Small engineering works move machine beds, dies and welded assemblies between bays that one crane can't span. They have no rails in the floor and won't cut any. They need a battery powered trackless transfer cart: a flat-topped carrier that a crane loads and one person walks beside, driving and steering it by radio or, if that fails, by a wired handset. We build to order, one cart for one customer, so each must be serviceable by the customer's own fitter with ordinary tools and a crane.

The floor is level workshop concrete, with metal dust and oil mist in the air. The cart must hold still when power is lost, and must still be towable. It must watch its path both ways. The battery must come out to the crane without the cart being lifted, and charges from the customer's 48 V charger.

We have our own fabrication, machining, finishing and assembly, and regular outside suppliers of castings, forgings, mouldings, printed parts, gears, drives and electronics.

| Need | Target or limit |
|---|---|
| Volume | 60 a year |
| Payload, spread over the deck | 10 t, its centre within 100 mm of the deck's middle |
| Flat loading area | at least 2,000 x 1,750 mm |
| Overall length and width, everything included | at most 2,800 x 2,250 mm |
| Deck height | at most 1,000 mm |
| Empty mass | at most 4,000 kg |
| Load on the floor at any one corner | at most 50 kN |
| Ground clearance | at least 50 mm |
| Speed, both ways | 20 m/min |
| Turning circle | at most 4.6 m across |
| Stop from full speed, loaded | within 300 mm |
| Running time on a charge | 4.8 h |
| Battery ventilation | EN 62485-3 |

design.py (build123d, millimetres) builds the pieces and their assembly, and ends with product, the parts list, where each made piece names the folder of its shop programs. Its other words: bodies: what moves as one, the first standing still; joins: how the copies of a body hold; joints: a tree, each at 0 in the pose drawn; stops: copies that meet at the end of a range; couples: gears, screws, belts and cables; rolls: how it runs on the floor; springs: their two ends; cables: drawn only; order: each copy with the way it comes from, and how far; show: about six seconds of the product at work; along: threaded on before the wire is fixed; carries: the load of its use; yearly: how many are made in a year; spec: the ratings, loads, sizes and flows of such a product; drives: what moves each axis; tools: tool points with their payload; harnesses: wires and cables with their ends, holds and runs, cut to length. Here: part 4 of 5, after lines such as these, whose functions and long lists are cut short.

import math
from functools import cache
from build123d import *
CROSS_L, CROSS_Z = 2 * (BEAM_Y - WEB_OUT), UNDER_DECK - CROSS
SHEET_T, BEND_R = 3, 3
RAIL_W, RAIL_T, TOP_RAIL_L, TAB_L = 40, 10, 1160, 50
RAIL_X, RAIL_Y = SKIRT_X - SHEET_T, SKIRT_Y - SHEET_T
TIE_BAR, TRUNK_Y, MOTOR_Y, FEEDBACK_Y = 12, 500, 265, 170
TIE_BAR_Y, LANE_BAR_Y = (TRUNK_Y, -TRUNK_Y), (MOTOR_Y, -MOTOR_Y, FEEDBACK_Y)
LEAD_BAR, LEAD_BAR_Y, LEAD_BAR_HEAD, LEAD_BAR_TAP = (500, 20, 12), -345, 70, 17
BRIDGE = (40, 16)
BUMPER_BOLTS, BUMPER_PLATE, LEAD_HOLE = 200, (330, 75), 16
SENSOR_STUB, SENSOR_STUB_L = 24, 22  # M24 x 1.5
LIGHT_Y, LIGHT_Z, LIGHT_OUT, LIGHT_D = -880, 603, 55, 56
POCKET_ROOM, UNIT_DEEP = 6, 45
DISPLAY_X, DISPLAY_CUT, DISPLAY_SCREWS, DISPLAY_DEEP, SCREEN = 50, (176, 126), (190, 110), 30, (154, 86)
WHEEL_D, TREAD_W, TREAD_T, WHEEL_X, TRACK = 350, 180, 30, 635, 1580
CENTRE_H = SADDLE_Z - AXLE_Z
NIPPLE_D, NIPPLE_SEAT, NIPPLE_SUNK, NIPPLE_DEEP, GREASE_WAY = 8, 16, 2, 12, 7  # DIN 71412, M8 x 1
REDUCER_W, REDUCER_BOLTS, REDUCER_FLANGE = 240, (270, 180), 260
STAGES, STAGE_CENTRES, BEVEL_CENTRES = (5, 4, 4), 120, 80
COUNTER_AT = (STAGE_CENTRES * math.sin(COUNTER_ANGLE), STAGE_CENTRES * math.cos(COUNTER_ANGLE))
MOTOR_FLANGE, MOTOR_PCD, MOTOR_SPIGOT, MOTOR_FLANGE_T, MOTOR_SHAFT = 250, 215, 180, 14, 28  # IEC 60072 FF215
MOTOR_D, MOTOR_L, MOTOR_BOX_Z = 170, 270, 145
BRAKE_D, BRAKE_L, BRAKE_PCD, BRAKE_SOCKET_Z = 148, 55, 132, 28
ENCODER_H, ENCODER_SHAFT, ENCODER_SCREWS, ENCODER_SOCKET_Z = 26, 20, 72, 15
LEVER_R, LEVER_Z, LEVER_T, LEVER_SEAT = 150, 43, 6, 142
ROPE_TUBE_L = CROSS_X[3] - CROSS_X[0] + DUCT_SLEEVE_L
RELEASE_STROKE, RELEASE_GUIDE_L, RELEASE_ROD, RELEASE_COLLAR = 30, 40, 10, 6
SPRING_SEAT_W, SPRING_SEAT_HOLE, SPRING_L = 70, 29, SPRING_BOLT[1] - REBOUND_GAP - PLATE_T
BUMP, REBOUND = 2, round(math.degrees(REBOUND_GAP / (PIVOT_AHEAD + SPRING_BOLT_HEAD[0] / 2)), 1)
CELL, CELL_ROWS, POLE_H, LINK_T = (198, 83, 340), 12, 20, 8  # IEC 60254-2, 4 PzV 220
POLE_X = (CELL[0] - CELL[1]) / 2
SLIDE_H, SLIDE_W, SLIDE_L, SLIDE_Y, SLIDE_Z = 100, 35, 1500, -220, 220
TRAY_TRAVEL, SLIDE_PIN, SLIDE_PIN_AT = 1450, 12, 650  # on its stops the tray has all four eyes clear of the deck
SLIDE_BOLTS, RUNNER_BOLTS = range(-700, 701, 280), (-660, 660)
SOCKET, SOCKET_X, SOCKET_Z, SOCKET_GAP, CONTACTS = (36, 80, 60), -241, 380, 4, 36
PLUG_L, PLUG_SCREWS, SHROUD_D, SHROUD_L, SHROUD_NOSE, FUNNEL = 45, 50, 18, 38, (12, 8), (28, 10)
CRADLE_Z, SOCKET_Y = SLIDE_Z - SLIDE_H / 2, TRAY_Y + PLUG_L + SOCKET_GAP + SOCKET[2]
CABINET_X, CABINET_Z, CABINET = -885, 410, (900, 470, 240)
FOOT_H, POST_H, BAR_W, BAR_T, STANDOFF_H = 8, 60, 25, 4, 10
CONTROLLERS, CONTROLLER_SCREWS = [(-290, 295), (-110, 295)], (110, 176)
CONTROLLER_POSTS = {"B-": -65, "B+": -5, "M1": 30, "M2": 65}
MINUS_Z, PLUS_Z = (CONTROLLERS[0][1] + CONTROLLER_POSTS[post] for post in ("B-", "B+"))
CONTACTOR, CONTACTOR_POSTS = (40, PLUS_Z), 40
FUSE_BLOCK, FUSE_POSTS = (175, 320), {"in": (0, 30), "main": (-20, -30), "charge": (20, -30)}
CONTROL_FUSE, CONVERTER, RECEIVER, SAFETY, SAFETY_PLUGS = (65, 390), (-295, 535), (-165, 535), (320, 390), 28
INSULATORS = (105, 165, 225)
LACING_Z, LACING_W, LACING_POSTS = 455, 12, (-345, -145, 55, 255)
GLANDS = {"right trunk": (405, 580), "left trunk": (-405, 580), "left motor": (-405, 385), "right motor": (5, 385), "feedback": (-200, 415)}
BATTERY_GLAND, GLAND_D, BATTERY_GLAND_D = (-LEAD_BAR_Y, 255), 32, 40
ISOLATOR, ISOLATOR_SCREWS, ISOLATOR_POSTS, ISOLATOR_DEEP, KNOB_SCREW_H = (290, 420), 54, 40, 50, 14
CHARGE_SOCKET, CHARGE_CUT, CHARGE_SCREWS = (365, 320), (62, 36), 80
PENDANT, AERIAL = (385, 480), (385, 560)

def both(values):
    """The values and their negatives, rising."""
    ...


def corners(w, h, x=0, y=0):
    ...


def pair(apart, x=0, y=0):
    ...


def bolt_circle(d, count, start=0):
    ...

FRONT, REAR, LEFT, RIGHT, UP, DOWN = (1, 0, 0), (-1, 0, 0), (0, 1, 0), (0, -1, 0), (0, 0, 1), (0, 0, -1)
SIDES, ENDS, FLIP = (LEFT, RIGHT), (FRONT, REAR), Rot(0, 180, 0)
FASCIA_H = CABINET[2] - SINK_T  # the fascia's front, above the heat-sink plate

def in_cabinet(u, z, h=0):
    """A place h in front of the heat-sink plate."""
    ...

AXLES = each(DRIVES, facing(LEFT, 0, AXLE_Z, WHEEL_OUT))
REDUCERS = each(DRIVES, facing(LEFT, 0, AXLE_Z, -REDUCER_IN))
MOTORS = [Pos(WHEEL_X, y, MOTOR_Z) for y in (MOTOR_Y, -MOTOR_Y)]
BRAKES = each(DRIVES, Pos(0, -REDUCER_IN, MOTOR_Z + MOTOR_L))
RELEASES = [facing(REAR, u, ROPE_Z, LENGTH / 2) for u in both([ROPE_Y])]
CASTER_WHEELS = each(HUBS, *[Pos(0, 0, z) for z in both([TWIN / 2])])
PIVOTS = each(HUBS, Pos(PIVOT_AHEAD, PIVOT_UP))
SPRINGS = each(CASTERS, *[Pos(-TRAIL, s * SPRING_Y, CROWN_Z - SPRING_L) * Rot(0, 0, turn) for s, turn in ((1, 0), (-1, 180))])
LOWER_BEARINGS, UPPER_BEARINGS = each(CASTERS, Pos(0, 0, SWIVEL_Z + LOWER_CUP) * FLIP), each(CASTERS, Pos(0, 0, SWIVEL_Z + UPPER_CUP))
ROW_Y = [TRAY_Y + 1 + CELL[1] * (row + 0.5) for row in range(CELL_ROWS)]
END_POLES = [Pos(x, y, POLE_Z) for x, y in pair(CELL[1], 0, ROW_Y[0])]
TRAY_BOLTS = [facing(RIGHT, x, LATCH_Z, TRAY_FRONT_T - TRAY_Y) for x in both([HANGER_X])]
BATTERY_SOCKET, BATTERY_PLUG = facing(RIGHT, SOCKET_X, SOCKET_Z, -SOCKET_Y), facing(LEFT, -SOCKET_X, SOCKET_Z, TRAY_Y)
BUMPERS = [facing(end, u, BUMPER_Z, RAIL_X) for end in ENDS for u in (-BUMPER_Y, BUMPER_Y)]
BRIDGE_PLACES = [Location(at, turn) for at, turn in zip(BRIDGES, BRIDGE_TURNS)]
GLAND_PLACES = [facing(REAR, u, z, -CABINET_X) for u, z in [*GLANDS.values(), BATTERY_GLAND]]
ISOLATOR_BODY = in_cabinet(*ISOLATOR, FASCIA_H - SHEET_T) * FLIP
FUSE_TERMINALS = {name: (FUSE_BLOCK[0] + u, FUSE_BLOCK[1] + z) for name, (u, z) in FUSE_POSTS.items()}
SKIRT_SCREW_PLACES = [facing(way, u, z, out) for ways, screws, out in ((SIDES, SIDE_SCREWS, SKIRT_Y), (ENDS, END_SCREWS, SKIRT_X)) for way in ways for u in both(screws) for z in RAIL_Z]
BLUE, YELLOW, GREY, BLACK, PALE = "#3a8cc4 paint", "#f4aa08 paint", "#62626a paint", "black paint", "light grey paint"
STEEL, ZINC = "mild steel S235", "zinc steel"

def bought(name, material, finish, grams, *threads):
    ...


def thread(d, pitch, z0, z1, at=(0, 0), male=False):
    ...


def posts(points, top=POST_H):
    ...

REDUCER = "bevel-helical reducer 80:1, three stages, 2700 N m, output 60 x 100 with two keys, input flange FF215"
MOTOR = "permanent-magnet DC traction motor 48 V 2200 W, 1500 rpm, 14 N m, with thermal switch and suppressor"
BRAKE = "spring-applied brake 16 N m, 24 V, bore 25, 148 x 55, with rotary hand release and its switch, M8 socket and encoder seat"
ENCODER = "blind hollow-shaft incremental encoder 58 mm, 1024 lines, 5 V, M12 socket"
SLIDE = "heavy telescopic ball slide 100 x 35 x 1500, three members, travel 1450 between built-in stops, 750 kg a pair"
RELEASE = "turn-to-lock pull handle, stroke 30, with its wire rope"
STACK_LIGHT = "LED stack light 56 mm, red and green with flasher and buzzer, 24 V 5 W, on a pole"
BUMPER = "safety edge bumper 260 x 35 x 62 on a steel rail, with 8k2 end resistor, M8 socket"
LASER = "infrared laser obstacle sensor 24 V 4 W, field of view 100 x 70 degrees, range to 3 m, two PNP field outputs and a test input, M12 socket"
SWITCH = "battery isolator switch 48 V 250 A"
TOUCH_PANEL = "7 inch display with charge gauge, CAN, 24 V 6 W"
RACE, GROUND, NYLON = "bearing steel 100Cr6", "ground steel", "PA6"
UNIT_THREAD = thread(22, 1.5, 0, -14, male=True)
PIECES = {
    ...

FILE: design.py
    "Swivel seal": bought("rotary shaft seal 110 x 140 x 12, type A, nbr", "rubber NBR", "black rubber", 130),
    "Grease nipple": bought("cone-head lubricating nipple M8 x 1", STEEL, ZINC, 5, thread(NIPPLE_D, 1, 0, -5.5, male=True)),
    "Gear coupling": bought("crowned-tooth gear coupling 2800 N m, bores 60 with two keyways", "steel C45", "blackened steel", 11100),  # its two hubs and their sleeves are one solid
    "Reducer case": bought(REDUCER, "cast iron", "dark grey paint", 55000,
                           *[{"male": False, "d": d, "pitch": pitch, "from": [x, y, z], "to": [x, y - deep, z]} for d, pitch, y, deep, holes in (
                               (16, 2, CENTRE_H, 32, corners(*REDUCER_BOLTS)), (12, 1.75, REDUCER_FLANGE, 20, bolt_circle(MOTOR_PCD, 4, 45))) for x, z in holes]),
    **{f"Reducer {name}": bought(REDUCER, "case-hardening steel 16MnCr5", GROUND, grams)
       for name, grams in (("output shaft", 24800), ("countershaft", 6500), ("bevel shaft", 2500), ("input pinion", 900))},
    "Motor stator": bought(MOTOR, STEEL, "#c8321e paint", 22000, *[thread(6, 1, MOTOR_L, MOTOR_L - 15, p) for p in bolt_circle(BRAKE_PCD, 6, 30)]),
    "Motor armature": bought(MOTOR, STEEL, "copper", 12000),
    "Brake body": bought(BRAKE, STEEL, ZINC, 4800, *[thread(4, 0.7, BRAKE_L, BRAKE_L - 10, p) for p in pair(ENCODER_SCREWS)]),
    "Brake lever": bought(BRAKE, STEEL, ZINC, 330),
    "Release guide": bought(RELEASE, STEEL, ZINC, 165, thread(SENSOR_STUB, 1.5, 0, -RELEASE_GUIDE_L, male=True)),
    "Release handle": bought(RELEASE, STEEL, BLACK, 260),
    "Brake disc": bought(BRAKE, "aluminium 6061-T6", "black", 415),
    "Encoder body": bought(ENCODER, "aluminium 6061-T6", BLACK, 210),
    "Encoder hub": bought(ENCODER, "stainless steel 304", "steel", 40),
    "Slide outer member": bought(SLIDE, "steel C45", ZINC, 15000, *[thread(10, 1.5, 0, 10, (x, 0)) for x in SLIDE_BOLTS]),
    "Slide middle member": bought(SLIDE, "steel C45", ZINC, 10000),
    "Slide inner member": bought(SLIDE, "steel C45", ZINC, 11400, *[thread(10, 1.5, SLIDE_W, SLIDE_W - 13, (x, 0)) for x in RUNNER_BOLTS]),
    "Battery cell": bought("valve-regulated lead-acid traction cell 4 PzV, 2 V 220 Ah", "PP", "dark grey plastic", 16800, *[thread(10, 1.5, CELL[2] + POLE_H, CELL[2], p) for p in pair(2 * POLE_X)]),
    "Cell link": bought("insulated flexible link 50 mm2 x 83", "copper", "black plastic", 75),
    "Battery fuse": bought("bolted-tag battery fuse 80 V 160 A", "copper", "white plastic", 140),
    "Battery socket": bought("blind-mate drawer socket, 2 poles, 80 V 200 A, with lead-in funnels and ears for a floating mount, with 50 mm2 leads", "PC V0", "blue plastic", 300),
    "Battery plug": bought("blind-mate drawer plug, 2 poles, 80 V 200 A, finger-safe, with 50 mm2 leads", "PC V0", "blue plastic", 200,
                           *[thread(6, 1, 0, 14, (0, y)) for y in both([PLUG_SCREWS / 2])]),
    "Motor controller": bought("DC motor controller 48 V 60 A, 200 A peak, CAN, with direction enables, creep input, brake output and motion output", "aluminium A380", "black plastic", 1700,
                               *posts([(0, y) for y in CONTROLLER_POSTS.values()])),
    "Main contactor": bought("DC contactor 48 V 200 A, coil 24 V 12 W, with mirror contact, precharge resistor and a line-side tap", "PBT-GF30 V0", "black plastic", 640, *posts(pair(CONTACTOR_POSTS))),
    "Fuse block": bought("fuse block 80 V with a 125 A main fuse and a 40 A charging fuse", "PBT-GF30 V0", "black plastic", 380, *posts(FUSE_POSTS.values())),
    "Control fuse": bought("fuse holder 80 V with a 10 A fuse", "PA6 V0", "grey plastic", 30),
    "Converter": bought("DC-DC converter 48 V to 24 V, 240 W", "aluminium A380", "aluminium", 420),
    "Radio receiver": bought("radio remote receiver 433 MHz, CAN, two stop relays, 24 V 3 W, outside aerial", "ABS V0", "yellow plastic", 220),
    "Safety controller": bought("configurable safety controller PL e, 24 V 4 W, with test pulses and inputs for 8k2 edges", "PC V0", "yellow plastic", 280),
    "Insulator": bought("bus bar insulator 30 x 60, M8", "bakelite", "red plastic", 80, *posts([(0, 0)]), thread(8, 1.25, 0, -8, male=True)),
    "Isolator body": bought(SWITCH, "PA6-GF30", "black plastic", 300, *posts([(0, y) for y in both([ISOLATOR_POSTS / 2])], ISOLATOR_DEEP),
                            *[thread(5, 0.8, 0, 10, p) for p in pair(ISOLATOR_SCREWS)], thread(4, 0.7, 15, 26)),
    "Isolator boot": bought("insulating terminal boot for a 68 mm battery isolator", "rubber EPDM", "red rubber", 35),
    "Isolator knob": bought(SWITCH, "PA6-GF30", "red plastic", 30),
    "Charging socket": bought("charging socket 48 V 50 A with flap and interlock contact", "PA6 V0", "blue plastic", 160),
    "Pendant socket": bought("capped panel socket 22 mm, 9 poles", NYLON, "black plastic", 35, UNIT_THREAD),
    "Aerial": bought("low-profile aerial 433 MHz, with coaxial lead", "ASA", "black plastic", 60, UNIT_THREAD),
    "Emergency stop button": bought("one-piece emergency stop button 22 mm, 40 mm head, 2 NC", NYLON, "red plastic", 45, UNIT_THREAD),
    "Reset button": bought("one-piece push button 22 mm, 1 NO", NYLON, "red plastic", 28, UNIT_THREAD),
    "Power lamp": bought("LED signal lamp 22 mm, 24 V 0.5 W", "PC", "red plastic", 22, UNIT_THREAD),
    "Key switch": bought("one-piece key switch 22 mm, 1 NO, 10 A", NYLON, "black plastic", 45, UNIT_THREAD),
    "Panel nut": bought("panel nut M22 x 1.5", NYLON, "grey plastic", 2, thread(22, 1.5, 0, 6)),
    "Display": bought(TOUCH_PANEL, "ABS", "grey plastic", 560, *[thread(5, 0.8, 0, 8.5, p) for p in corners(*DISPLAY_SCREWS)]),
    "Display glass": bought(TOUCH_PANEL, "glass", "#7880a8 plastic", 35),
    "Bumper rail": bought(BUMPER, STEEL, BLACK, 600, *[thread(8, 1.25, 0, 12, p) for p in pair(BUMPER_BOLTS)]),
    "Bumper rubber": bought(BUMPER, "rubber EPDM", "black rubber", 240),
    "Obstacle sensor": bought(LASER, "ABS", "#eeeacb plastic", 380, thread(SENSOR_STUB, 1.5, 0, -SENSOR_STUB_L, male=True)),
    "Sensor window": bought(LASER, "PC", "black plastic", 1),
    **{name: bought("thin nut M24 x 1.5", "brass C360", "nickel", 20, thread(SENSOR_STUB, 1.5, 0, 6)) for name in ("Sensor nut", "Release nut")},
    "Stack light base": bought(STACK_LIGHT, "PC", "black plastic", 250),
    "Stack light green": bought(STACK_LIGHT, "PC", "#12a068 plastic", 32),
    "Stack light red": bought(STACK_LIGHT, "PC", "#c0203a plastic", 32),
    "Grommet": bought("open cable grommet, bore 15, groove 20 x 3", "rubber", "black rubber", 3),
    "Cable bush": bought("push-in cable bush, bore 9.5, for a hole of 12", "rubber", "black rubber", 1),
    "Cable gland": bought("cable gland M32 x 1.5 with multi-hole insert", NYLON, "black plastic", 35, thread(GLAND_D, 1.5, 0, -12, male=True)),
    "Gland nut": bought("gland locknut M32 x 1.5", NYLON, "black plastic", 6, thread(GLAND_D, 1.5, 0, 7)),
    "Large gland": bought("cable gland M40 x 1.5 with two-hole insert", NYLON, "black plastic", 55, thread(BATTERY_GLAND_D, 1.5, 0, -12, male=True)),
    "Large gland nut": bought("gland locknut M40 x 1.5", NYLON, "black plastic", 9, thread(BATTERY_GLAND_D, 1.5, 0, 7)),
    "Standoff": bought("hexagon standoff M3 x 10, male and female", "brass C360", "brass", 2, thread(3, 0.5, STANDOFF_H, STANDOFF_H - 8), thread(3, 0.5, 0, -6, male=True)),
}


# ---------------------------------------------------------------- Bodies, joints and joins

def ids(name, count=1, index=0, after=0):
    """The names of the index-th set of count copies."""
    return [f"{name}-{after + index * count + n + 1}" for n in range(count)]


def of(index, *names):
    return [f"{name}-{index + 1}" for name in names]


def joined(how, these, those):
    return [[a, b, how] for a in these for b in those]


def point(place, x=0, y=0, z=0):
    return [round(v, 2) for v in (place * Pos(x, y, z)).position]


def joint(kind, name, on, place, axis, **more):
    return {"name": name, "type": kind, "on": on, "moves": name, "at": point(place), "axis": axis, **more}


def hinge(name, on, place, axis, **more):
    return joint("hinge", name, on, place, axis, **more)


def stops(name, between, *values):
    return [{"joint": name, "at": value, "between": between} for value in values]


HANDS = ("left", "right")
MEMBERS = ids("Vented cross member", 3) + ids("Cross member", 2)
BODIES, JOINTS, STOPS, COUPLES, JOINS, CASTER_SPRINGS = {"frame": ["Deck plate-1"]}, [], [], [], [], []
for k, hand in enumerate(HANDS):
    train = [f"{hand} {name}" for name in ("drive wheel", "countershaft", "bevel shaft", "armature")]
    gears = of(k, "Reducer output shaft", "Reducer countershaft", "Reducer bevel shaft", "Reducer input pinion")
    swivel, swing = f"{hand} caster swivel", f"{hand} caster fork"
    release, lever, pull = f"{hand} brake release", f"{hand} brake lever", of(k, "Release handle", "Release guide")
    BODIES |= {
        train[0]: [*of(k, "Drive axle", "Drive wheel core", "Tyre band", "Tyre", "Wheel key", "Axle sleeve", "Gear coupling"), gears[0],
                   *ids("Coupling key", 2, k), *ids("Axle bearing inner ring", 2, k), *ids("Locknut", 2, k)],
        train[1]: [gears[1]],
        train[2]: [gears[2]],
        train[3]: [gears[3], *of(k, "Motor armature", "Brake disc", "Encoder hub")],
        swivel: [*of(k, "Kingpin", "Fork crown", "Pivot pin", "Lower bearing inner ring", "Upper bearing inner ring"), *of(4 + k, "Locknut"), *of(2 + k, "Keeper plate"),
                 *ids("Kingpin screw", 8, k), *ids("Pivot cheek", 2, k), *ids("Keeper bolt", 2, 2 + k), *ids("Rebound screw", 2, k), *ids("Caster spring", 2, k)],
        swing: [*of(k, "Pivot tube", "Fork bridge", "Caster pin", "Keeper plate"), *ids("Fork leg", 2, k), *ids("Spring seat", 2, k), *ids("Pivot bush", 2, k),
                *ids("Keeper bolt", 2, k), *ids("Side spacer", 4, k), *ids("Hub bearing inner ring", 4, k)],
        release: of(k, "Release handle"),
        lever: of(k, "Brake lever"),
    }
    JOINTS += [hinge(train[0], "frame", AXLES[k], LEFT), hinge(train[1], "frame", REDUCERS[k] * Pos(*COUNTER_AT), LEFT),
               hinge(train[2], "frame", REDUCERS[k] * Pos(0, STAGE_CENTRES), LEFT), hinge(train[3], "frame", MOTORS[k], (DOWN, UP)[k]),
               hinge(swivel, "frame", LOWER_BEARINGS[k], UP), hinge(swing, swivel, PIVOTS[k], LEFT, range=[-REBOUND, BUMP], holds_by="load"),
               hinge(lever, "frame", BRAKES[k] * Pos(0, 0, LEVER_Z), (UP, DOWN)[k], range=[0, 12]),
               joint("slide", release, "frame", RELEASES[k], REAR, range=[0, RELEASE_STROKE], holds_by=pull)]
    STOPS += stops(release, pull, 0, RELEASE_STROKE)
    STOPS += stops(swing, of(2 * k, "Fork leg") + of(k, "Fork crown"), BUMP) + stops(swing, of(2 * k, "Spring seat", "Rebound screw"), -REBOUND)
    COUPLES.append({"follows": lever, "drive": release, "ratio": round(math.degrees(1 / LEVER_R), 3), "cable": True})
    for n in (2 * k, 2 * k + 1):
        BODIES[f"caster wheel {n + 1}"] = [*of(n, "Caster wheel core", "Caster tyre band", "Caster tyre"), *ids("Hub bearing outer ring", 2, n)]
        JOINTS.append(hinge(f"caster wheel {n + 1}", swing, CASTER_WHEELS[n], LEFT))
        CASTER_SPRINGS.append({"copy": f"Caster spring-{n + 1}", "from": [swing, point(SPRINGS[n])], "to": [swivel, point(SPRINGS[n], z=SPRING_L)]})
        JOINS += joined("press", of(n, "Caster wheel core"), of(n, "Caster tyre band") + ids("Hub bearing outer ring", 2, n))
    # The gears lie inside the bought reducer, and are drawn without teeth
    COUPLES += [{"follows": train[n + 1], "drive": train[n], "ratio": -ratio, "between": [gears[n + 1], gears[n]], "unit": True} for n, ratio in enumerate(STAGES)]

    # The frame, the pedestals, the swivel housings and the forks are MAG welded with fillet seams, whose beads are not drawn
    webs, flange, edge = ids("Beam web", 2, k), of(k, "Beam flange"), of(k, "Side channel")
    side_posts, end_posts = ids("Corner post", 2, k), (["Corner post-4", "Corner post-1"], ["Corner post-2", "Corner post-3"])[k]
    end_channel, end_rails = [("Front channel-1", "Rear channel-1")[k]], ids("End rail", 2, k)
    for these, those in (
            (webs + edge + end_channel, ["Deck plate-1"]), (ids("Diaphragm", 4, k) + flange, webs), (MEMBERS, webs[:1]), (end_channel, ids("Beam web", 4)),
            (ids("Outrigger", 3, k) + ids("Lifting lug", 2, k), webs[1:] + edge + ["Deck plate-1"]), (of(k, "Wheel pad") + of(k + 2, "Wheel pad") + ids("Cradle hanger", 2, k), flange),
            (side_posts, edge + of(k, "Side rail")), (end_posts, end_channel + end_rails), (of(k, "Top rail") + ids("Skirt tab", 2, k), edge), (end_rails[1:], end_channel),
            (ids("Skirt bracket", 2, k), of(k, "Side rail", "Top rail")), (ids("Skirt bracket", 2, k + 2), end_rails), (ids("Bumper plate", 2, k), end_rails[:1]),
            *(([a], b) for a, *b in zip(ids("Bumper plate", 2, k), end_posts, ids("Bumper stay", 2, k))), (of(1 - k, "Bumper stay") + of(2 + k, "Bumper stay"), flange),
            (of(k, "Cradle rail"), of(k, "Cradle hanger") + of(k + 2, "Cradle hanger") + ids("Side rail", 2)),
            (of(k, "Pedestal column"), of(k, "Saddle plate", "Pedestal plate")), (ids("Pedestal gusset", 2, k), of(k, "Saddle plate", "Pedestal column")),
            (of(k, "Vent duct"), MEMBERS[:2] + ["Rear channel-1"]), (of(k, "Vent sleeve"), MEMBERS[2:3]), (of(k, "Rope tube"), MEMBERS[:4]),
            (of(k, "Swivel housing"), of(k, "Caster plate")), (ids("Pivot cheek", 2, k), of(k, "Fork crown")), (ids("Fork leg", 2, k), of(k, "Pivot tube", "Fork bridge")),
            *((of(n, "Spring seat"), of(n, "Fork leg")) for n in (2 * k, 2 * k + 1)), (of(k, "Tray runner"), ["Tray body-1", "Tray handle-1"])):
        JOINS += joined("weld", these, those)
    # Seals, dowels and clinch nuts grip by their own oversize, and are drawn at their nominal sizes
    for these, those in (
            (of(k, "Drive wheel core"), of(k, "Drive axle", "Tyre band")), (ids("Axle bearing inner ring", 2, k), of(k, "Drive axle")), (ids("Dowel", 4, k), of(k, "Saddle plate")),
            (of(k, "Coupling side seal"), of(k, "Coupling side cover")), (of(k, "Gear coupling"), of(k, "Drive axle", "Reducer output shaft")),
            (ids("Dowel", 2, k, 8), of(k, "Saddle plate")), (ids("Dowel", 2, k, 12), of(k, "Pedestal plate")),
            (ids("Dowel", 2, k, 16), of(k, "Caster plate")), (ids("Pivot bush", 2, k), of(k, "Pivot tube")),
            (of(k, "Swivel housing"), of(k, "Lower bearing outer ring", "Upper bearing outer ring", "Swivel seal")), (of(k, "Kingpin"), of(k, "Lower bearing inner ring"))):
        JOINS += joined("press", these, those)
for n in range(4):
    JOINS += [*joined("weld", of(n, "Corner post"), of(n, "Corner strip", "Corner cap")), [*of(n, "Wheel side seal", "Wheel side cover"), "press"]]
JOINS += [*joined("weld", MEMBERS, ["Deck plate-1", *ids("Tie bar", 2)]), *joined("weld", MEMBERS[:4], ids("Lane bar", 3)), *joined("weld", ids("Cabinet hanger", 2), MEMBERS[:1]),
          *joined("weld", ids("Tie bridge", 2), ["Beam flange-1"]), ["Tie bridge-3", "Beam flange-2", "weld"], ["Tie bridge-4", MEMBERS[4], "weld"], ["Tie bridge-5", "Vent duct-1", "weld"],
          ["Tie bridge-6", MEMBERS[3], "weld"], ["Socket plate-1", "Cradle rail-1", "weld"],
          *([*of(n, "Side spacer", "Hub bearing inner ring"), "press"] for n in range(8)),
          *joined("press", ids("Clinch nut", 10), ["Panel skirt-1"]), ["Isolator boot-1", "Isolator body-1", "press"],
          ["Fascia gasket-1", "Cabinet flange-1", "glue"], ["Cover gasket-1", "Cabinet fascia-1", "glue"], *joined("weld", ["Cabinet flange-1"], ["Cabinet body-1", *ids("Cabinet side", 2)]),
          *joined("press", ids("Clinch nut", 12, after=10), ["Cabinet fascia-1"]), *joined("press", ids("Bracket nut", 2), ["Rear skirt-1"]), ["Cable bush-1", "Light bracket-1", "press"],
          *joined("weld", ["Tray body-1"], ["Tray front-1", "Tray end-1"]), *joined("weld", ["Cabinet body-1"], ids("Cabinet side", 2)),
          ["Panel pan-1", "Panel bezel-1", "weld"], ["Stop pan-1", "Stop bezel-1", "weld"], *joined("rests", ids("Battery cell", 24), ["Tray body-1"]),
          *(j for k in (0, 1) for j in joined("glue", of(k, "Direction plate", "Rating plate"), of(k, "Side channel"))),
          ["Warning plate-1", "Side channel-1", "glue"], ["Maker plate-1", "Front channel-1", "glue"]]


def unscrewed(copy, place, pitch, length):
    """Lets a screw come out toward the right; gives its joint's value when it is free."""
    name, free = copy.lower().replace("-", " "), round(360 * length / pitch)
    BODIES[name] = [copy]
    JOINTS.append(joint("screw", name, "frame", place, RIGHT, pitch=pitch, range=[0, free], comes_out=True))
    return {name: free}


# The battery runs out to the right, as far as the slides' stops, once the two skirts and its own two bolts are off.
BAY_OPEN, SKIRT_OFF = {}, TRAY_TRAVEL + 100
for k in (0, 1):
    skirt, screws_out = f"battery skirt {k + 1}", {}
    for n in range(18 - 6 * k, 24 - 6 * k):
        screws_out |= unscrewed(f"Skirt screw-{n + 1}", SKIRT_SCREW_PLACES[n], 1, 12)
    BODIES[skirt] = of(k, "Battery skirt")
    JOINTS.append(joint("slide", skirt, "frame", SKIRT_SCREW_PLACES[n], RIGHT, range=[0, SKIRT_OFF], comes_out=True, after=screws_out))
    BAY_OPEN |= screws_out | {skirt: SKIRT_OFF} | unscrewed(f"Tray bolt-{k + 1}", TRAY_BOLTS[k], 1.75, 30)
BODIES |= {"battery slides": ids("Slide middle member", 2),
           "battery": ["Tray body-1", "Tray front-1", "Tray end-1", "Tray handle-1", "Battery fuse-1", "Battery plug-1", *ids("Tray runner", 2), *ids("Slide inner member", 2),
                       *ids("Runner bolt", 4), *ids("Plug screw", 2), *ids("Battery cell", 24), *ids("Cell link", 22), *ids("Pole bolt", 48)]}
for name, on, members in (("battery slides", "frame", of(0, "Slide middle member", "Slide outer member")), ("battery", "battery slides", of(0, "Slide inner member", "Slide middle member"))):
    JOINTS.append(joint("slide", name, on, Pos(0, SLIDE_Y, SLIDE_Z), RIGHT, range=[0, TRAY_TRAVEL / 2], after=BAY_OPEN))
    STOPS += stops(name, members, 0, TRAY_TRAVEL / 2)

# ---------------------------------------------------------------- Order of assembly

def put(copies, way=None, travel=80):
    return {"put": [copies] if isinstance(copies, str) else copies, **({"from": way, "travel": travel} if way else {})}


def group(name, steps_, way=None, travel=80):
    """Builds a sub-assembly aside, then puts it in."""
    return [{"group": name, "steps": steps_}, put(f"@{name}", way, travel)]


def back(way):
    return tuple(-v for v in way)


def frame_steps():
    # Welded upside down on the deck plate, and turned over once the wheel units are on; the ways are those of the upright cart
    diagonals = [(1, 1, 0), (-1, 1, 0), (-1, -1, 0), (1, -1, 0)]
    return [put("Deck plate-1"), put(ids("Beam web", 4) + ids("Vent duct", 2) + ids("Vent sleeve", 2), DOWN), put(ids("Diaphragm", 8) + MEMBERS, DOWN, 250),
            put(ids("Rope tube", 2), REAR, ROPE_TUBE_L + 200), put(ids("Outrigger", 6) + ids("Lifting lug", 4), DOWN, 250),
            put(ids("Beam flange", 2), DOWN, 200), put("Side channel-1", LEFT, 150), put("Side channel-2", RIGHT, 150), put("Front channel-1", FRONT, 150), put("Rear channel-1", REAR, 150),
            put(ids("Wheel pad", 4), DOWN, 200),
            put(ids("Tie bar", 2) + ids("Lane bar", 3) + ids("Tie bridge", 6) + ids("Cabinet hanger", 2) + ids("Cradle hanger", 4), DOWN, 200),
            *(put(of(n, name), way, 150) for name in ("Corner post", "Corner cap", "Corner strip") for n, way in enumerate(diagonals)),
            put(ids("Cradle rail", 2), DOWN, 150), put("Socket plate-1", REAR),
            *(put(of(k, "Top rail", "Side rail") + ids("Skirt tab", 2, k), way) for k, way in enumerate(SIDES)),
            *(put(ids(name, 2, k), way) for name in ("End rail", "Bumper plate") for k, way in enumerate(ENDS)), put(ids("Skirt bracket", 8) + ids("Bumper stay", 4), DOWN, 600)]


def axle_box_steps(n, way):
    """Housing n goes on from its end of the axle, with the bearing and the wheel-side cover in it."""
    inward = back(way)
    return [*group(f"axle box {n + 1}", [
        put(of(n, "Bearing housing")), put(of(n, "Grease nipple"), (-way[1], 0, 0)),
        *group(f"wheel side cover {n + 1}", [put(of(n, "Wheel side cover")), put(of(n, "Wheel side seal"), way)], inward), put(ids("Cover bolt", 4, n), inward),
        put(of(n, "Axle bearing outer ring", "Axle bearing inner ring"), way)], way, 200), put(of(n, "Locknut"), way, 150)]


def drive_steps(k):
    out, inward, hand = SIDES[k], SIDES[1 - k], HANDS[k]
    wheel_set = [
        put(of(k, "Drive axle")), put(of(k, "Wheel key"), ENDS[1 - k]),
        *group(f"{hand} tyred wheel", [put(of(k, "Drive wheel core")), put(of(k, "Tyre band", "Tyre"), out, 200)], out, 280), put(of(k, "Axle sleeve"), out, 120),
        *axle_box_steps(2 * k, inward), *axle_box_steps(2 * k + 1, out),
        *group(f"{hand} coupling side cover", [put(of(k, "Coupling side cover")), put(of(k, "Coupling side seal"), out)], inward, 150), put(ids("Cover bolt", 4, 2 * k, 16), inward, 150),
        put(of(k, "End cover"), out), put(ids("Cover bolt", 4, 2 * k + 1, 16), out), put(of(2 * k, "Coupling key"), ENDS[1 - k], 200), put(of(2 * k + 1, "Coupling key"), ENDS[k], 200)]
    return [*group(f"{hand} pedestal", [put(of(k, "Saddle plate")), put(of(k, "Pedestal column"), UP), put(ids("Pedestal gusset", 2, k), UP, 250), put(of(k, "Pedestal plate"), UP)]),
            put(ids("Dowel", 2, k, 12), UP), put(ids("Dowel", 4, k), DOWN),
            *group(f"{hand} wheel set", wheel_set, DOWN), put(ids("Washer", 4, k, 8), DOWN, 400), put(ids("Mounting bolt", 4, k, 8), DOWN, 400),
            put(of(k, "Gear coupling"), inward, 400),
            put(of(k, "Reducer case", "Reducer output shaft", "Reducer countershaft", "Reducer bevel shaft", "Reducer input pinion"), inward, 400),
            put(of(2 * k, "Reducer shim"), ENDS[1 - k]), put(of(2 * k + 1, "Reducer shim"), ENDS[k]), put(ids("Dowel", 2, k, 8), UP, 300), put(ids("Reducer bolt", 4, k), UP, 300),
            *group(f"{hand} brake motor", [put(of(k, "Motor stator", "Motor armature")), put(of(k, "Brake body", "Brake disc", "Brake lever"), UP, 120), put(ids("Brake screw", 3, k), UP, 120),
                                           put(of(k, "Encoder body", "Encoder hub"), UP), put(ids("Encoder screw", 2, k), UP)], UP, 300),
            put(ids("Motor bolt", 4, k), UP, 400)]


def caster_wheel_steps(n):
    return [put(of(n, "Caster wheel core")), put(of(n, "Caster tyre band", "Caster tyre"), LEFT, 120),
            *(step for m, side in enumerate(SIDES, 2 * n)
              for step in group(f"hub bearing {m + 1}", [put(of(m, "Side spacer")), put(of(m, "Hub bearing outer ring", "Hub bearing inner ring"), back(side))], side))]


def caster_steps(k):
    hand = HANDS[k]
    swivel = [*group(f"{hand} caster column", [put(of(k, "Swivel housing")), put(of(k, "Caster plate"), UP)]), put(ids("Dowel", 2, k, 16), UP), put(of(k + 4, "Grease nipple"), SIDES[k]),
              put(of(k, "Lower bearing outer ring", "Lower bearing inner ring"), DOWN), put(of(k, "Swivel seal"), DOWN), put(of(k, "Upper bearing outer ring", "Upper bearing inner ring"), UP, 120)]
    welded = [put(of(k, "Fork bridge")), *(put(of(n, name), side) for name in ("Fork leg", "Spring seat") for n, side in enumerate(SIDES, 2 * k)), put(of(k, "Pivot tube"), LEFT, 300)]
    swing = [*group(f"{hand} welded fork", welded), *(put(of(n, "Pivot bush"), side) for n, side in enumerate(SIDES, 2 * k)), put(ids("Caster spring", 2, k), UP, 120)]
    return [*group(f"{hand} crown", [put(of(k, "Fork crown")), put(ids("Pivot cheek", 2, k), DOWN)]), put(of(k, "Kingpin"), UP), put(ids("Kingpin screw", 8, k), DOWN, 200),
            *group(f"{hand} swivel", swivel, UP, 200), put(of(k + 4, "Locknut"), UP), put(of(k, "Port screw"), SIDES[k]),
            *group(f"{hand} fork", swing, DOWN, 150), put(of(k, "Pivot pin"), RIGHT, 400), put(of(k + 2, "Keeper plate"), FRONT, 150), put(ids("Keeper bolt", 2, k + 2), RIGHT),
            put(ids("Rebound screw", 2, k), DOWN, 320),
            *(step for n in (2 * k, 2 * k + 1) for step in group(f"idle wheel {n + 1}", caster_wheel_steps(n), DOWN, 300)),
            put(of(k, "Caster pin"), RIGHT, 300), put(of(k, "Keeper plate"), FRONT, 300), put(ids("Keeper bolt", 2, k), RIGHT)]


def past_wheels(name, k):
    """The four washers or bolts of a caster come up beside its wheels, and then go into its plate."""
    return [{"put": [copy], "path": [[0, 0, -100], [0, 30 * (-1) ** (n + 1), 0], [0, 0, -600]]} for n, copy in enumerate(ids(name, 4, k, 16))]


def behind_band(nut, inward):
    """A nut comes up between the end channel and the cross member, and then goes onto its stub."""
    return {"put": [nut], "path": [[100 * inward[0], 0, 0], [0, 0, -800]]}


def cabinet_steps():
    fascia = [put("Cabinet fascia-1"), put(ids("Clinch nut", 12, after=10), FRONT), put("Cover gasket-1", REAR),
              put(["Pendant socket-1", "Aerial-1", "Charging socket-1"], REAR), put(ids("Panel nut", 2, after=5), FRONT),
              put("Isolator body-1", FRONT), put(ids("Panel screw", 2, after=36) + ids("Device screw", 2, after=20), REAR), put("Isolator knob-1", REAR), put("Knob screw-1", REAR),
              put(ids("Terminal bolt", 2, after=16), FRONT), put("Isolator boot-1", FRONT)]
    shell = [put("Cabinet body-1"), put("Cabinet side-1", LEFT), put("Cabinet side-2", RIGHT), put("Cabinet flange-1", REAR)]
    return [*group("cabinet", [*group("cabinet shell", shell), put([*ids("Cable gland", 5), "Large gland-1"], FRONT), put([*ids("Gland nut", 5), "Large gland nut-1"], REAR, 300)], REAR, 400),
            *(put(copies, REAR, 350) for copies in (
                "Heat sink plate-1", ids("Cabinet bolt", 4),
                [*ids("Motor controller", 2), "Main contactor-1", "Fuse block-1", "Control fuse-1", "Converter-1", "Radio receiver-1", "Safety controller-1", *ids("Insulator", 3), *ids("Standoff", 10)],
                ids("Device screw", 20), ["Plus bus bar-1", "Fuse bus bar-1", "Minus bus bar-1", "Relay board-1", "Lacing bar-1"], ids("Terminal bolt", 16) + ids("Board screw", 10))),
            put("Fascia gasket-1", REAR), *group("fascia", fascia, REAR, 150), put(ids("Panel screw", 12, after=24), REAR)]


def battery_steps():
    tray = [put("Tray body-1"), put("Tray front-1", RIGHT), put("Tray end-1", LEFT), put("Tray runner-1", REAR, 150), put("Tray runner-2", FRONT, 150), put("Tray handle-1", RIGHT)]
    return [*group("tray", tray), put("Battery plug-1", UP, 300), put(ids("Plug screw", 2), RIGHT, 400), *(put(cell, UP, 400) for cell in ids("Battery cell", 24)),
            put([*ids("Cell link", 22), "Battery fuse-1"], UP), put(ids("Pole bolt", 48), UP)]


ORDER = [
    *group("welded frame", frame_steps()),
    *(put(of(n, "Bumper rail", "Bumper rubber"), ENDS[n // 2]) for n in range(4)), put(ids("Bumper bolt", 4), REAR), put(ids("Bumper bolt", 4, 1), FRONT),
    *(step for k, end in enumerate(ENDS) for step in (put(of(k, "Obstacle sensor") + ids("Sensor window", 2, k), end), behind_band(f"Sensor nut-{k + 1}", back(end)))),
    *(step for k in (0, 1) for step in (put(of(k, "Release guide", "Release handle"), REAR, 200), behind_band(f"Release nut-{k + 1}", FRONT))),
    *(step for k, inward in enumerate(ENDS) for step in (
        put(of(k, "Slide shim"), inward), put(of(k, "Slide outer member", "Slide middle member", "Slide inner member"), inward), put(ids("Slide bolt", 6, k), back(inward)))),
    put("Battery socket-1", FRONT), *(put(ids(name, 2), RIGHT) for name in ("Socket bush", "Socket washer", "Socket screw")),
    *(step for k, hand in enumerate(HANDS) for step in (
        *group(f"{hand} drive unit", drive_steps(k), DOWN, 750), put(ids("Washer", 4, k), DOWN, 650), put(ids("Mounting bolt", 4, k), DOWN, 700))),
    *(step for k, hand in enumerate(HANDS) for step in (*group(f"{hand} caster", caster_steps(k), DOWN, 650), *past_wheels("Washer", k), *past_wheels("Mounting bolt", k))),
    put("Lead bar-1", DOWN), put(ids("Lead bar bolt", 2), DOWN), *cabinet_steps(),
    *group("filled tray", battery_steps(), RIGHT, SLIDE_L + 20), put(ids("Runner bolt", 2), FRONT), put(ids("Runner bolt", 2, 1), REAR), put(ids("Tray bolt", 2), RIGHT, 450),
    *group("left side", [put("Panel skirt-1"), put(ids("Clinch nut", 10), RIGHT)], LEFT), put(ids("Skirt screw", 12), LEFT),
    *group("control panel", [*group("panel pocket", [put("Panel pan-1"), put("Panel bezel-1", LEFT)]), put(["Display-1", "Display glass-1"], LEFT), put(ids("Panel screw", 4, after=10), RIGHT),
                             put(["Power lamp-1", "Key switch-1", "Reset button-1"], LEFT, 100), put(ids("Panel nut", 3), RIGHT)], LEFT, 120),
    *group("side stop", [*group("stop pocket", [put("Stop pan-1"), put("Stop bezel-1", LEFT)]), put("Emergency stop button-1", LEFT, 100), put("Panel nut-4", RIGHT)], LEFT, 120),
    put(ids("Panel screw", 10), LEFT),
    put("Cabinet cover-1", REAR), put(ids("Panel screw", 10, after=14), REAR), put("Motor hatch-1", UP), put(ids("Hatch screw", 4), UP),
    *group("rear end", [put("Rear skirt-1"), put(ids("Bracket nut", 2), FRONT), put("Grommet-1", REAR), put("Light bracket-1", REAR), put(ids("Skirt screw", 2, after=40), REAR),
                        put("Emergency stop button-2", REAR, 100), put("Panel nut-5", FRONT),
                        put("Cable bush-1", DOWN), put(["Stack light base-1", "Stack light green-1", "Stack light red-1"], UP, 120), put(ids("Device screw", 2, after=22), UP, 250)], REAR),
    put(ids("Skirt screw", 8, after=32), REAR), put("Front skirt-1", FRONT, 120), put(ids("Skirt screw", 8, after=24), FRONT),
    put(ids("Battery skirt", 2), RIGHT), put(ids("Skirt screw", 12, 1), RIGHT),
    put(of(1, "Rating plate", "Direction plate"), RIGHT), put(of(0, "Rating plate", "Direction plate", "Warning plate"), LEFT), put("Maker plate-1", FRONT),
]


# ---------------------------------------------------------------- Wiring

BUS = ["AUX", "GND", "CAN_H", "CAN_L"]
BOARD_PLUGS = {  # the relay board's sockets from J1 on, and their nets from pin 1 on
    "supply": ["+24V_IN", "GND"], "coil": ["SAFE", "GND", "MIRROR", "CHECK"], "receiver": [*BUS, "TEST_A", "TEST_B", "RADIO_A", "RADIO_B"],
    "left controller": [*BUS, "SAFE", "FORWARD", "REVERSE", "LEFT_MOVES", "FAST"], "right controller": [*BUS, "SAFE", "FORWARD", "REVERSE", "RIGHT_MOVES", "FAST"],
    "panel": ["+24V", "KEYED", "AUX", "RESET", "GND", "AUX"], "display": BUS, "pendant": [*BUS, "TEST_A", "TEST_B", "PENDANT_A", "PENDANT_B", "PLUGGED"],
    "side stop": ["TEST_A", "TEST_B", "LINK_A", "LINK_B"], "rear stop": ["LINK_A", "LINK_B", "STOP_A", "STOP_B"],
    "front left bumper": ["EDGE_1", "GND"], "front right bumper": ["EDGE_2", "GND"], "rear left bumper": ["EDGE_3", "GND"], "rear right bumper": ["EDGE_4", "GND"],
    "interlock": ["TEST_A", "FLAP"], "front sensor": ["AUX", "GND", "CLEAR_AHEAD", "FAR_AHEAD", "TEST_C"], "rear sensor": ["AUX", "GND", "CLEAR_ASTERN", "FAR_ASTERN", "TEST_C"],
    "light": ["GND", "RED", "SAFE", "WARN"],
    "safety inputs": ["EDGE_1", "EDGE_3", "RADIO_A", "RADIO_B", "TEST_A", "TEST_B", "PENDANT_A", "PENDANT_B", "STOP_A", "STOP_B", "EDGE_4", "EDGE_2"],
    "safety outputs": ["RUN_1", "RESET", "RUN_2", "GND", "FORWARD", "CHECK", "REVERSE", "FLAP", "SENSE", "PLUGGED", "RED", "AUX"],
    "safety fields": ["FAST", "WARN", "CLEAR_AHEAD", "FAR_AHEAD", "TEST_C", "CLEAR_ASTERN", "FAR_ASTERN"]}
# The right drive is the left one turned round, so its armature leads and its encoder's channels are crossed: FORWARD then drives both wheels ahead.
MOTOR_PINS, ENCODER_PINS = ((1, 2), (2, 1)), ((1, 2, 3, 4), (1, 4, 3, 2))
PULLED_THROUGH = {"fitted_in_place": True}  # these plugs go on once their cables are through the cabinet's glands
BEFORE_CABINET = {"after": "Sensor nut-2"}  # the rear sensor's cable is plugged and tied while a hand still reaches it
FRONT_TIES, REAR_TIE, DROP_Z = (-640, -470, -250, -70, 150, 290, 540, 800, 1000), -960, (520, 330)
LANE_TIES = (-760, *FRONT_TIES[:5])


def inside(u, z, h):
    return point(in_cabinet(u, z, h))


def wire_end(on, by, at, out, row=None, **more):
    return {"on": on, "by": by, "at": at, "out": out, **({"row": row} if row else {}), **more}


def lug(on, post, out, h=POST_H):
    # Each lug goes under its terminal or pole bolt before that is run home; the harnesses are listed after those bolts
    return wire_end(on, "ring M8", inside(*post, h), out, REAR)


def minus_lug(n, out):
    return lug(f"Terminal bolt-{6 + n}", (INSULATORS[n], MINUS_Z), out, POST_H + BAR_T)


def board_plugs(*names, **more):
    return {name: {"board": "Relay board-1", "ref": f"J{list(BOARD_PLUGS).index(name) + 1}", "keyed": "coding pins", **more} for name in names}


def unit_terminals(on, place, out):
    return wire_end(on, "ferrule", point(place, z=-UNIT_DEEP), out, UP, pitch=4.5)


def bumper_lead(n):
    # The M8 sockets of bumpers and brakes are not drawn
    return wire_end(f"Bumper rail-{n + 1}", "M8 4", point(BUMPERS[n]), back(ENDS[n // 2]), UP)


def gland(name):
    n = list(GLANDS).index(name)
    return {"by": f"Cable gland-{n + 1}", "at": point(GLAND_PLACES[n], z=-20), "along": FRONT}


def fork(at, along):
    return {"at": at, "along": along}


def ties(y, places, r, name="x", way=FRONT):
    """Ties under the bar at y, for a bundle of radius r."""
    bar = f"Tie bar-{TIE_BAR_Y.index(y) + 1}" if y in TIE_BAR_Y else f"Lane bar-{LANE_BAR_Y.index(y) + 1}"
    return {f"{name}{x}": {"tie": bar, "at": [x, y, CROSS_Z - TIE_BAR - r], "along": way} for x in places}


def along(places, name="x"):
    """A straight run from tie to tie."""
    return [f"{name}{places[0]}", *(item for a, b in zip(places, places[1:]) for item in (abs(b - a) + 1, f"{name}{b}"))]


def wrapped(*via):
    return {"via": via, "cover": "spiral"}


def bridge(n, r, way=LEFT):
    return {"tie": f"Tie bridge-{n + 1}", "at": point(BRIDGE_PLACES[n], z=-BRIDGE[1] - r), "along": way}


def lacing(places):
    return {f"u{u}": {"tie": "Lacing bar-1", "at": inside(u, LACING_Z, STANDOFF_H + SHEET_T + 7), "along": RIGHT} for u in places}


COLOURS = {"GND": "blue", "AUX": "brown", "CAN_H": "yellow", "CAN_L": "green", "SAFE": "orange", "FORWARD": "violet", "REVERSE": "grey", "+24V": "red", "RED": "red", "WARN": "grey"}


def cable(kind, plug, to, amps=0.1, first=1, pins=None):
    """A cable from a socket of the relay board, from its pin first on."""
    nets = BOARD_PLUGS[plug][first - 1:][:int(kind.split("x")[0])]
    return {"kind": kind, "from": plug, "to": to,
            "cores": [[net, str(first + n), str(pins[n] if pins else n + 1), COLOURS.get(net, ("black", "white")[n % 2]), 0 if "CAN" in net else amps] for n, net in enumerate(nets)]}


def wires(plug, to, size="0.75 mm2", amps=0.1):
    return [[net, f"{plug}.{n}", f"{to}.{n}", f"{size} {COLOURS.get(net, 'white')}", amps if net in ("SAFE", "GND") else 0.1] for n, net in enumerate(BOARD_PLUGS[plug], 1)]


def bumper_drops(s, hand):
    """Ends, holds, runs and cables from a trunk's tie bar down the skirt brackets to the two bumpers of that side."""
    ends, holds, runs = {}, {}, []
    for name, e, n, bracket, tie, length in (("front", 1, (1 + s) // 2, 5 + (1 + s) // 2, FRONT_TIES[-1], 230), ("rear", -1, 2 + (1 - s) // 2, 7 + (1 - s) // 2, REAR_TIE, 265)):
        ends[f"{name} edge"] = bumper_lead(n)
        holds |= {f"{name}{z}": {"tie": f"Skirt bracket-{bracket}", "at": [e * (RAIL_X - 2 * RAIL_T - 3), s * TRUNK_Y, z], "along": UP} for z in DROP_Z}
        runs.append([f"x{tie}", length, *along(DROP_Z, name), 335, [e * 1070, s * 620, 235], f"{name} edge"])
    return ends, holds, runs, [cable("2x0.5 cable", f"{name} {hand} bumper", f"{name} edge") for name in ("front", "rear")]


def trunk(s, hand, plugs, ends, holds, runs, cables):
    more_ends, more_holds, more_runs, more_cables = bumper_drops(s, hand)
    u, z = GLANDS[f"{hand} trunk"]
    return {"name": f"{hand.capitalize()} trunk", "after": "Terminal bolt-1", "ends": board_plugs(*plugs, **PULLED_THROUGH) | ends | more_ends,
            "holds": {"gland": gland(f"{hand} trunk"), "fork": fork([CABINET_X + 70, -u + s * 3, z + 6], (6, s, 2)), **holds, **more_holds},
            "runs": [*([plug, length, "fan"] for plug, length in plugs.items()), wrapped("gland", 51, "fork", 235, [-745, s * 455, 650], *along(FRONT_TIES[:4])), along(FRONT_TIES[3:]),
                     wrapped("fork", 305, [-778, s * 465, 620], [-850, s * TRUNK_Y, 670], f"x{REAR_TIE}"), *runs, *more_runs],
            "cables": cables + more_cables}


def motor_leads(k, ways, rise):
    s, (u, z) = (1, -1)[k], CONTROLLERS[k]
    return {"name": f"{HANDS[k].capitalize()} motor leads", "after": "Terminal bolt-1",
            "ends": {**{post: lug(f"Motor controller-{k + 1}", (u, z + CONTROLLER_POSTS[post]), way) for post, way in zip(("M1", "M2"), ways)},
                     "motor": wire_end(f"Motor stator-{k + 1}", "screw", point(MOTORS[k], -150, 0, MOTOR_BOX_Z - 15), REAR, LEFT, pitch=8)},
            "holds": {"gland": gland(f"{HANDS[k]} motor"), **ties(s * MOTOR_Y, LANE_TIES, 8)},
            "runs": [["M1", 180, "gland"], ["M2", 170, "gland"], {"via": ["gland", *rise, *along(LANE_TIES), 370, "motor"], "cover": "braid"}],
            "wires": [[f"{HANDS[k].upper()}_M{n}", f"M{n}.1", f"motor.{pin}", f"16 mm2 {colour} flex", 54] for n, pin, colour in zip((1, 2), MOTOR_PINS[k], ("red", "black"))]}


def feedback():
    ends, holds, cables = {}, {"gland": gland("feedback"), **ties(FEEDBACK_Y, LANE_TIES, 9), "bridge": bridge(5, 8, FRONT)}, []
    runs = [wrapped("gland", 315, [-812, 190, 540], *along(LANE_TIES), 350, "bridge")]
    for k, (hand, s, length) in enumerate(zip(HANDS, (1, -1), (265, 310))):
        u, z = CONTROLLERS[k]
        ends |= {hand: wire_end(f"Motor controller-{k + 1}", "Mini-Fit 2x5", inside(u + 45, z + 60, 50), REAR, UP, keyed="by the length of its branch", **PULLED_THROUGH),
                 f"{hand} encoder": wire_end(f"Encoder body-{k + 1}", "M12 4", point(BRAKES[k], 0, -42, BRAKE_L + ENCODER_SOCKET_Z), SIDES[1 - k], UP),
                 f"{hand} brake": wire_end(f"Brake body-{k + 1}", "M8 4", point(BRAKES[k], 0, -BRAKE_D / 2, BRAKE_SOCKET_Z), SIDES[1 - k], UP),
                 f"{hand} thermal": wire_end(f"Motor stator-{k + 1}", "screw", point(MOTORS[k], -150, 0, MOTOR_BOX_Z + 28), REAR, UP, pitch=2)}
        holds[f"{hand} fork"] = fork([WHEEL_X - 10, s * 70, 745], LEFT)
        runs += [[hand, length, inside((u + 45 + GLANDS["feedback"][0]) / 2, 390, 125), "gland"], ["bridge", 360, [485, s * 70, 650], [430, s * 190, 625], f"{hand} thermal"],
                 ["bridge", 250, [570, s * 12, 690], f"{hand} fork", 125, f"{hand} encoder"], [f"{hand} fork", 100, f"{hand} brake"]]
        for kind, to, cores in (
                ("4x0.25 screened cable", "encoder", (("5V", 1, "brown", 0.05), ("A", 2, "white", 0.02), ("0V", 3, "blue", 0.05), ("B", 4, "black", 0.02))),
                ("4x0.5 cable", "brake", (("BRAKE+", 5, "brown", 1.7), ("BRAKE-", 6, "blue", 1.7), ("FREED", 9, "black", 0.01), ("FREED_RETURN", 10, "white", 0.01))),
                ("2x0.5 cable", "thermal", (("HOT", 7, "black", 0.01), ("HOT_RETURN", 8, "white", 0.01)))):
            pins = ENCODER_PINS[k] if to == "encoder" else range(1, len(cores) + 1)
            cables.append({"kind": kind, "from": hand, "to": f"{hand} {to}",
                           "cores": [[f"{hand.upper()}_{net}", str(pin), str(n), colour, amps] for n, (net, pin, colour, amps) in zip(pins, cores)]})
    return {"name": "Feedback", "after": "Terminal bolt-1", "ends": ends, "holds": holds, "runs": runs, "cables": cables}


def safety_link(plug, z, length, bow):
    count = len(BOARD_PLUGS[plug])
    return {"name": plug.capitalize(), "after": "Terminal bolt-1",
            "ends": {**board_plugs(plug), "controller": wire_end("Safety controller-1", f"pluggable 3.81 {count}", inside(SAFETY[0], SAFETY[1] + z, 50), REAR, RIGHT, keyed="coding pins")},
            "runs": [[plug, length, inside(*bow), "controller"]], "cables": [cable(f"{count}x0.25 cable", plug, "controller")]}


def isolator_lug(side, out):
    return wire_end("Isolator body-1", "ring M8", point(ISOLATOR_BODY, 0, side * ISOLATOR_POSTS / 2, ISOLATOR_DEEP), out, FRONT)


# Supply rails
#   48 V, 108 A: 24 cells with a 160 A fuse at their middle > drawer plug > isolator > 125 A fuse > contactor > plus bar > both controllers; 50 mm2. Charging: socket > 40 A fuse > isolator; 10 mm2.
#     With the isolator off, all that stays live in the cabinet is its own input post, under the boot.
#   24 V, 5.2 A: 125 A fuse > 10 A fuse > converter > relay board (6.3 A) > key switch. AUX (2 A fuse) feeds safety controller, radio, display, sensors, lamp and the controllers' logic.
#   SAFE, 24 V, 3.9 A: there only while the safety controller holds both force-guided relays in; it feeds the contactor's coil, both brake outputs and the green light.
# Each motor (54 A, 108 A peak): M1 and M2 of its controller, by its motor leads. Its brake (1.7 A), release switch, encoder and thermal switch: the same controller, by Feedback.
# The safety controller watches, through the relay board:
#   both stop buttons, the radio's stop relays and the pendant's stop button, each on two pulsed channels; a plugged pendant takes the radio's place;
#   each bumper by itself, with its end resistor: a hit stops the cart, and after a reset it may only move away from the pressed end;
#   both fields of each obstacle sensor, whose outputs it proves through their test input; an output that fails the test stops the cart;
#   the charging flap; the reset button, which acts as it is let go; and the check-back contacts of both relays and the contactor, which must be shut for a reset.
# It gives FORWARD and REVERSE only while that end's bumpers are free and its sensor's near field (0.3 m) is clear. The far field (1.5 m) spans the cart's width, down to 50 above
# the floor: what enters it stops travel that way, and the cart then goes on only at a creep of 5 m/min, from which it stops in 30 of the bumpers' 34 mm.
# FAST, without which the controllers creep, returns after 20 s of travel with that field clear. Light and buzzer warn whenever a wheel is driven.
# Side stop, left bumpers, display, key, reset and lamp: by Left trunk. Rear stop, right bumpers, sensors and stack light: by Right trunk. No cable crosses a moving joint.
SERVICE_LOOP = ([-960, -770, 570], [-950, -840, 440], [-1000, -870, 400], [-1050, LIGHT_Y, 450], [-1090, LIGHT_Y, 555])  # lets the rear skirt swing aside with its light
SLANT, CONTROL_TIES, LEAD_TIES = (0, -1, 1), (-255, -110, -20, 35, 70), (-480, -580, -680)
HARNESSES = [
    {"name": "Battery leads", "after": "Pole bolt-1",
     "ends": {"plus": wire_end("Pole bolt-47", "ring M10", point(END_POLES[0]), REAR, UP), "minus": wire_end("Pole bolt-48", "ring M10", point(END_POLES[1]), REAR, UP),
              "plug": wire_end("Battery plug-1", "lead", point(BATTERY_PLUG, 0, SOCKET[1] / 2, PLUG_L / 2 + 4), UP, LEFT, pitch=16)},
     "holds": {"fork": fork([-185, ROW_Y[0], 600], FRONT)},
     "runs": [["plug", 200, "fork", 148, "plus"], ["fork", 235, [-60, ROW_Y[0], 595], "minus"]],
     "wires": [["BATTERY+", "plus.1", "plug.1", "50 mm2 red flex", 108], ["BATTERY-", "minus.1", "plug.2", "50 mm2 black flex", 108]]},
    {"name": "Battery feed", "after": "Terminal bolt-1",
     "ends": {"socket": wire_end("Battery socket-1", "lead", point(BATTERY_SOCKET), LEFT, UP, pitch=CONTACTS),
              "isolator": isolator_lug(-1, DOWN), "bar": minus_lug(2, RIGHT)},
     "holds": {"gland": {"by": "Large gland-1", "at": point(GLAND_PLACES[-1], z=-20), "along": FRONT},
               **{f"x{x}": {"tie": "Lead bar-1", "at": [x, LEAD_BAR_Y, CRADLE_Z + 12], "along": FRONT} for x in LEAD_TIES}},
     "runs": [["socket", 425, [-280, -365, 330], *along(LEAD_TIES), 215, "gland", 340, inside(305, 250, 135), "isolator"], ["gland", 175, "bar"]],
     "wires": [["BATTERY+", "socket.1", "isolator.1", "50 mm2 red flex", 108], ["BATTERY-", "socket.2", "bar.1", "50 mm2 black flex", 108]]},
    {"name": "Fuse feed", "after": "Terminal bolt-1",
     "ends": {"isolator": isolator_lug(1, LEFT), "fuse": lug("Fuse block-1", FUSE_TERMINALS["in"], UP)},
     "runs": [["fuse", 235, inside(175, 440, 125), "isolator"]], "wires": [["SWITCHED+", "isolator.1", "fuse.1", "50 mm2 red flex", 108]]},
    {"name": "Control feed", "after": "Terminal bolt-1",
     "ends": {"contactor": wire_end("Main contactor-1", "spade 6.3", inside(CONTROL_FUSE[0], CONTACTOR[1] + 28, 28), UP, RIGHT),
              "fuse": wire_end("Control fuse-1", "ferrule", inside(CONTROL_FUSE[0], CONTROL_FUSE[1] - 20, 28), DOWN)},
     "runs": [["contactor", 37, "fuse"]], "wires": [["+48V", "contactor.1", "fuse.1", "2.5 mm2 red", 3]]},
    {"name": "Charging leads", "after": "Terminal bolt-1",
     "ends": {"socket": wire_end("Charging socket-1", "screw", inside(CHARGE_SOCKET[0] - 10, CHARGE_SOCKET[1], FASCIA_H - 40), FRONT, UP, pitch=14),
              "fuse": lug("Fuse block-1", FUSE_TERMINALS["charge"], RIGHT), "bar": minus_lug(1, SLANT)},
     "holds": {"fork": fork(inside(300, 320, 110), RIGHT)},
     "runs": [["socket", 105, "fork", 120, "fuse"], ["fork", 170, "bar"]],
     "wires": [["CHARGE+", "socket.2", "fuse.1", "10 mm2 red flex", 35], ["BATTERY-", "socket.1", "bar.1", "10 mm2 black flex", 35]]},
    motor_leads(0, (LEFT, LEFT), (385, [-812, 350, 500])), motor_leads(1, (RIGHT, SLANT), (470, [-820, -130, 450], [-815, -240, 590])), feedback(),
    {"name": "Control", "after": "Terminal bolt-1",
     "ends": {**board_plugs("supply", "coil", "receiver", "left controller", "right controller"),
              **{hand: wire_end(f"Motor controller-{k + 1}", "Mini-Fit 2x5", inside(CONTROLLERS[k][0] - 35, CONTROLLERS[k][1] + 80, 28), UP, RIGHT, keyed="housing with another key")
                 for k, hand in enumerate(HANDS)},
              "radio": wire_end("Radio receiver-1", "Mini-Fit 2x4", inside(RECEIVER[0], RECEIVER[1] - 35, 24), DOWN, RIGHT, keyed="housing with another key"),
              "converter": wire_end("Converter-1", "ferrule", inside(CONVERTER[0], CONVERTER[1] - 35, 22), DOWN, RIGHT, pitch=6),
              "fuse": wire_end("Control fuse-1", "ferrule", inside(CONTROL_FUSE[0], CONTROL_FUSE[1] + 20, 28), UP),
              "contactor": wire_end("Main contactor-1", "spade 4.8", inside(CONTACTOR[0] - 5, CONTACTOR[1] + 28, 20), UP, RIGHT, pitch=10),
              "bar": minus_lug(0, UP)},
     "holds": lacing(CONTROL_TIES),
     "runs": [along(CONTROL_TIES, "u"), ["u-255", 115, "left"], ["u-255", 65, "converter"], ["u-110", 90, "right"], ["u-110", 75, "radio"], ["u-20", 70, "receiver"], ["u-20", 102, "left controller"],
              ["u35", 140, inside(22, 420, 25), "contactor"], ["u35", 86, "right controller"], ["u35", 60, "fuse"], ["u70", 88, "supply"], ["u70", 108, "coil"],
              ["u70", 265, inside(105, 425, 35), inside(105, 300, 90), "bar"]],
     "wires": [["+48V_CONTROL", "fuse.1", "converter.1", "1.5 mm2 red", 3], ["BATTERY-", "bar.1", "converter.2", "1.5 mm2 black", 3],
               ["+24V_IN", "converter.3", "supply.1", "1.5 mm2 brown", 5.2], ["GND", "converter.4", "supply.2", "1.5 mm2 blue", 5.2],
               *wires("coil", "contactor", amps=0.5), *wires("receiver", "radio", "0.5 mm2"), *(w for hand in HANDS for w in wires(f"{hand} controller", hand, amps=1.8))]},
    {"name": "Fascia", "after": "Terminal bolt-1",
     "ends": {**board_plugs("interlock", "pendant"), "socket": wire_end("Pendant socket-1", "solder", inside(*PENDANT, FASCIA_H - UNIT_DEEP), FRONT, UP, pitch=2.2),
              "flap": wire_end("Charging socket-1", "ferrule", inside(CHARGE_SOCKET[0] + 20, CHARGE_SOCKET[1], FASCIA_H - 40), FRONT, UP, pitch=5)},
     "holds": {**lacing([240]), "fork": fork(inside(335, 465, 90), REAR)},
     "runs": [["interlock", 95, "u240"], ["pendant", 70, "u240"], wrapped("u240", 130, "fork"), ["fork", 115, "socket"], ["fork", 205, inside(385, 400, 140), "flap"]],
     "wires": [*wires("interlock", "flap", "0.5 mm2"), *wires("pendant", "socket", "0.5 mm2")]},
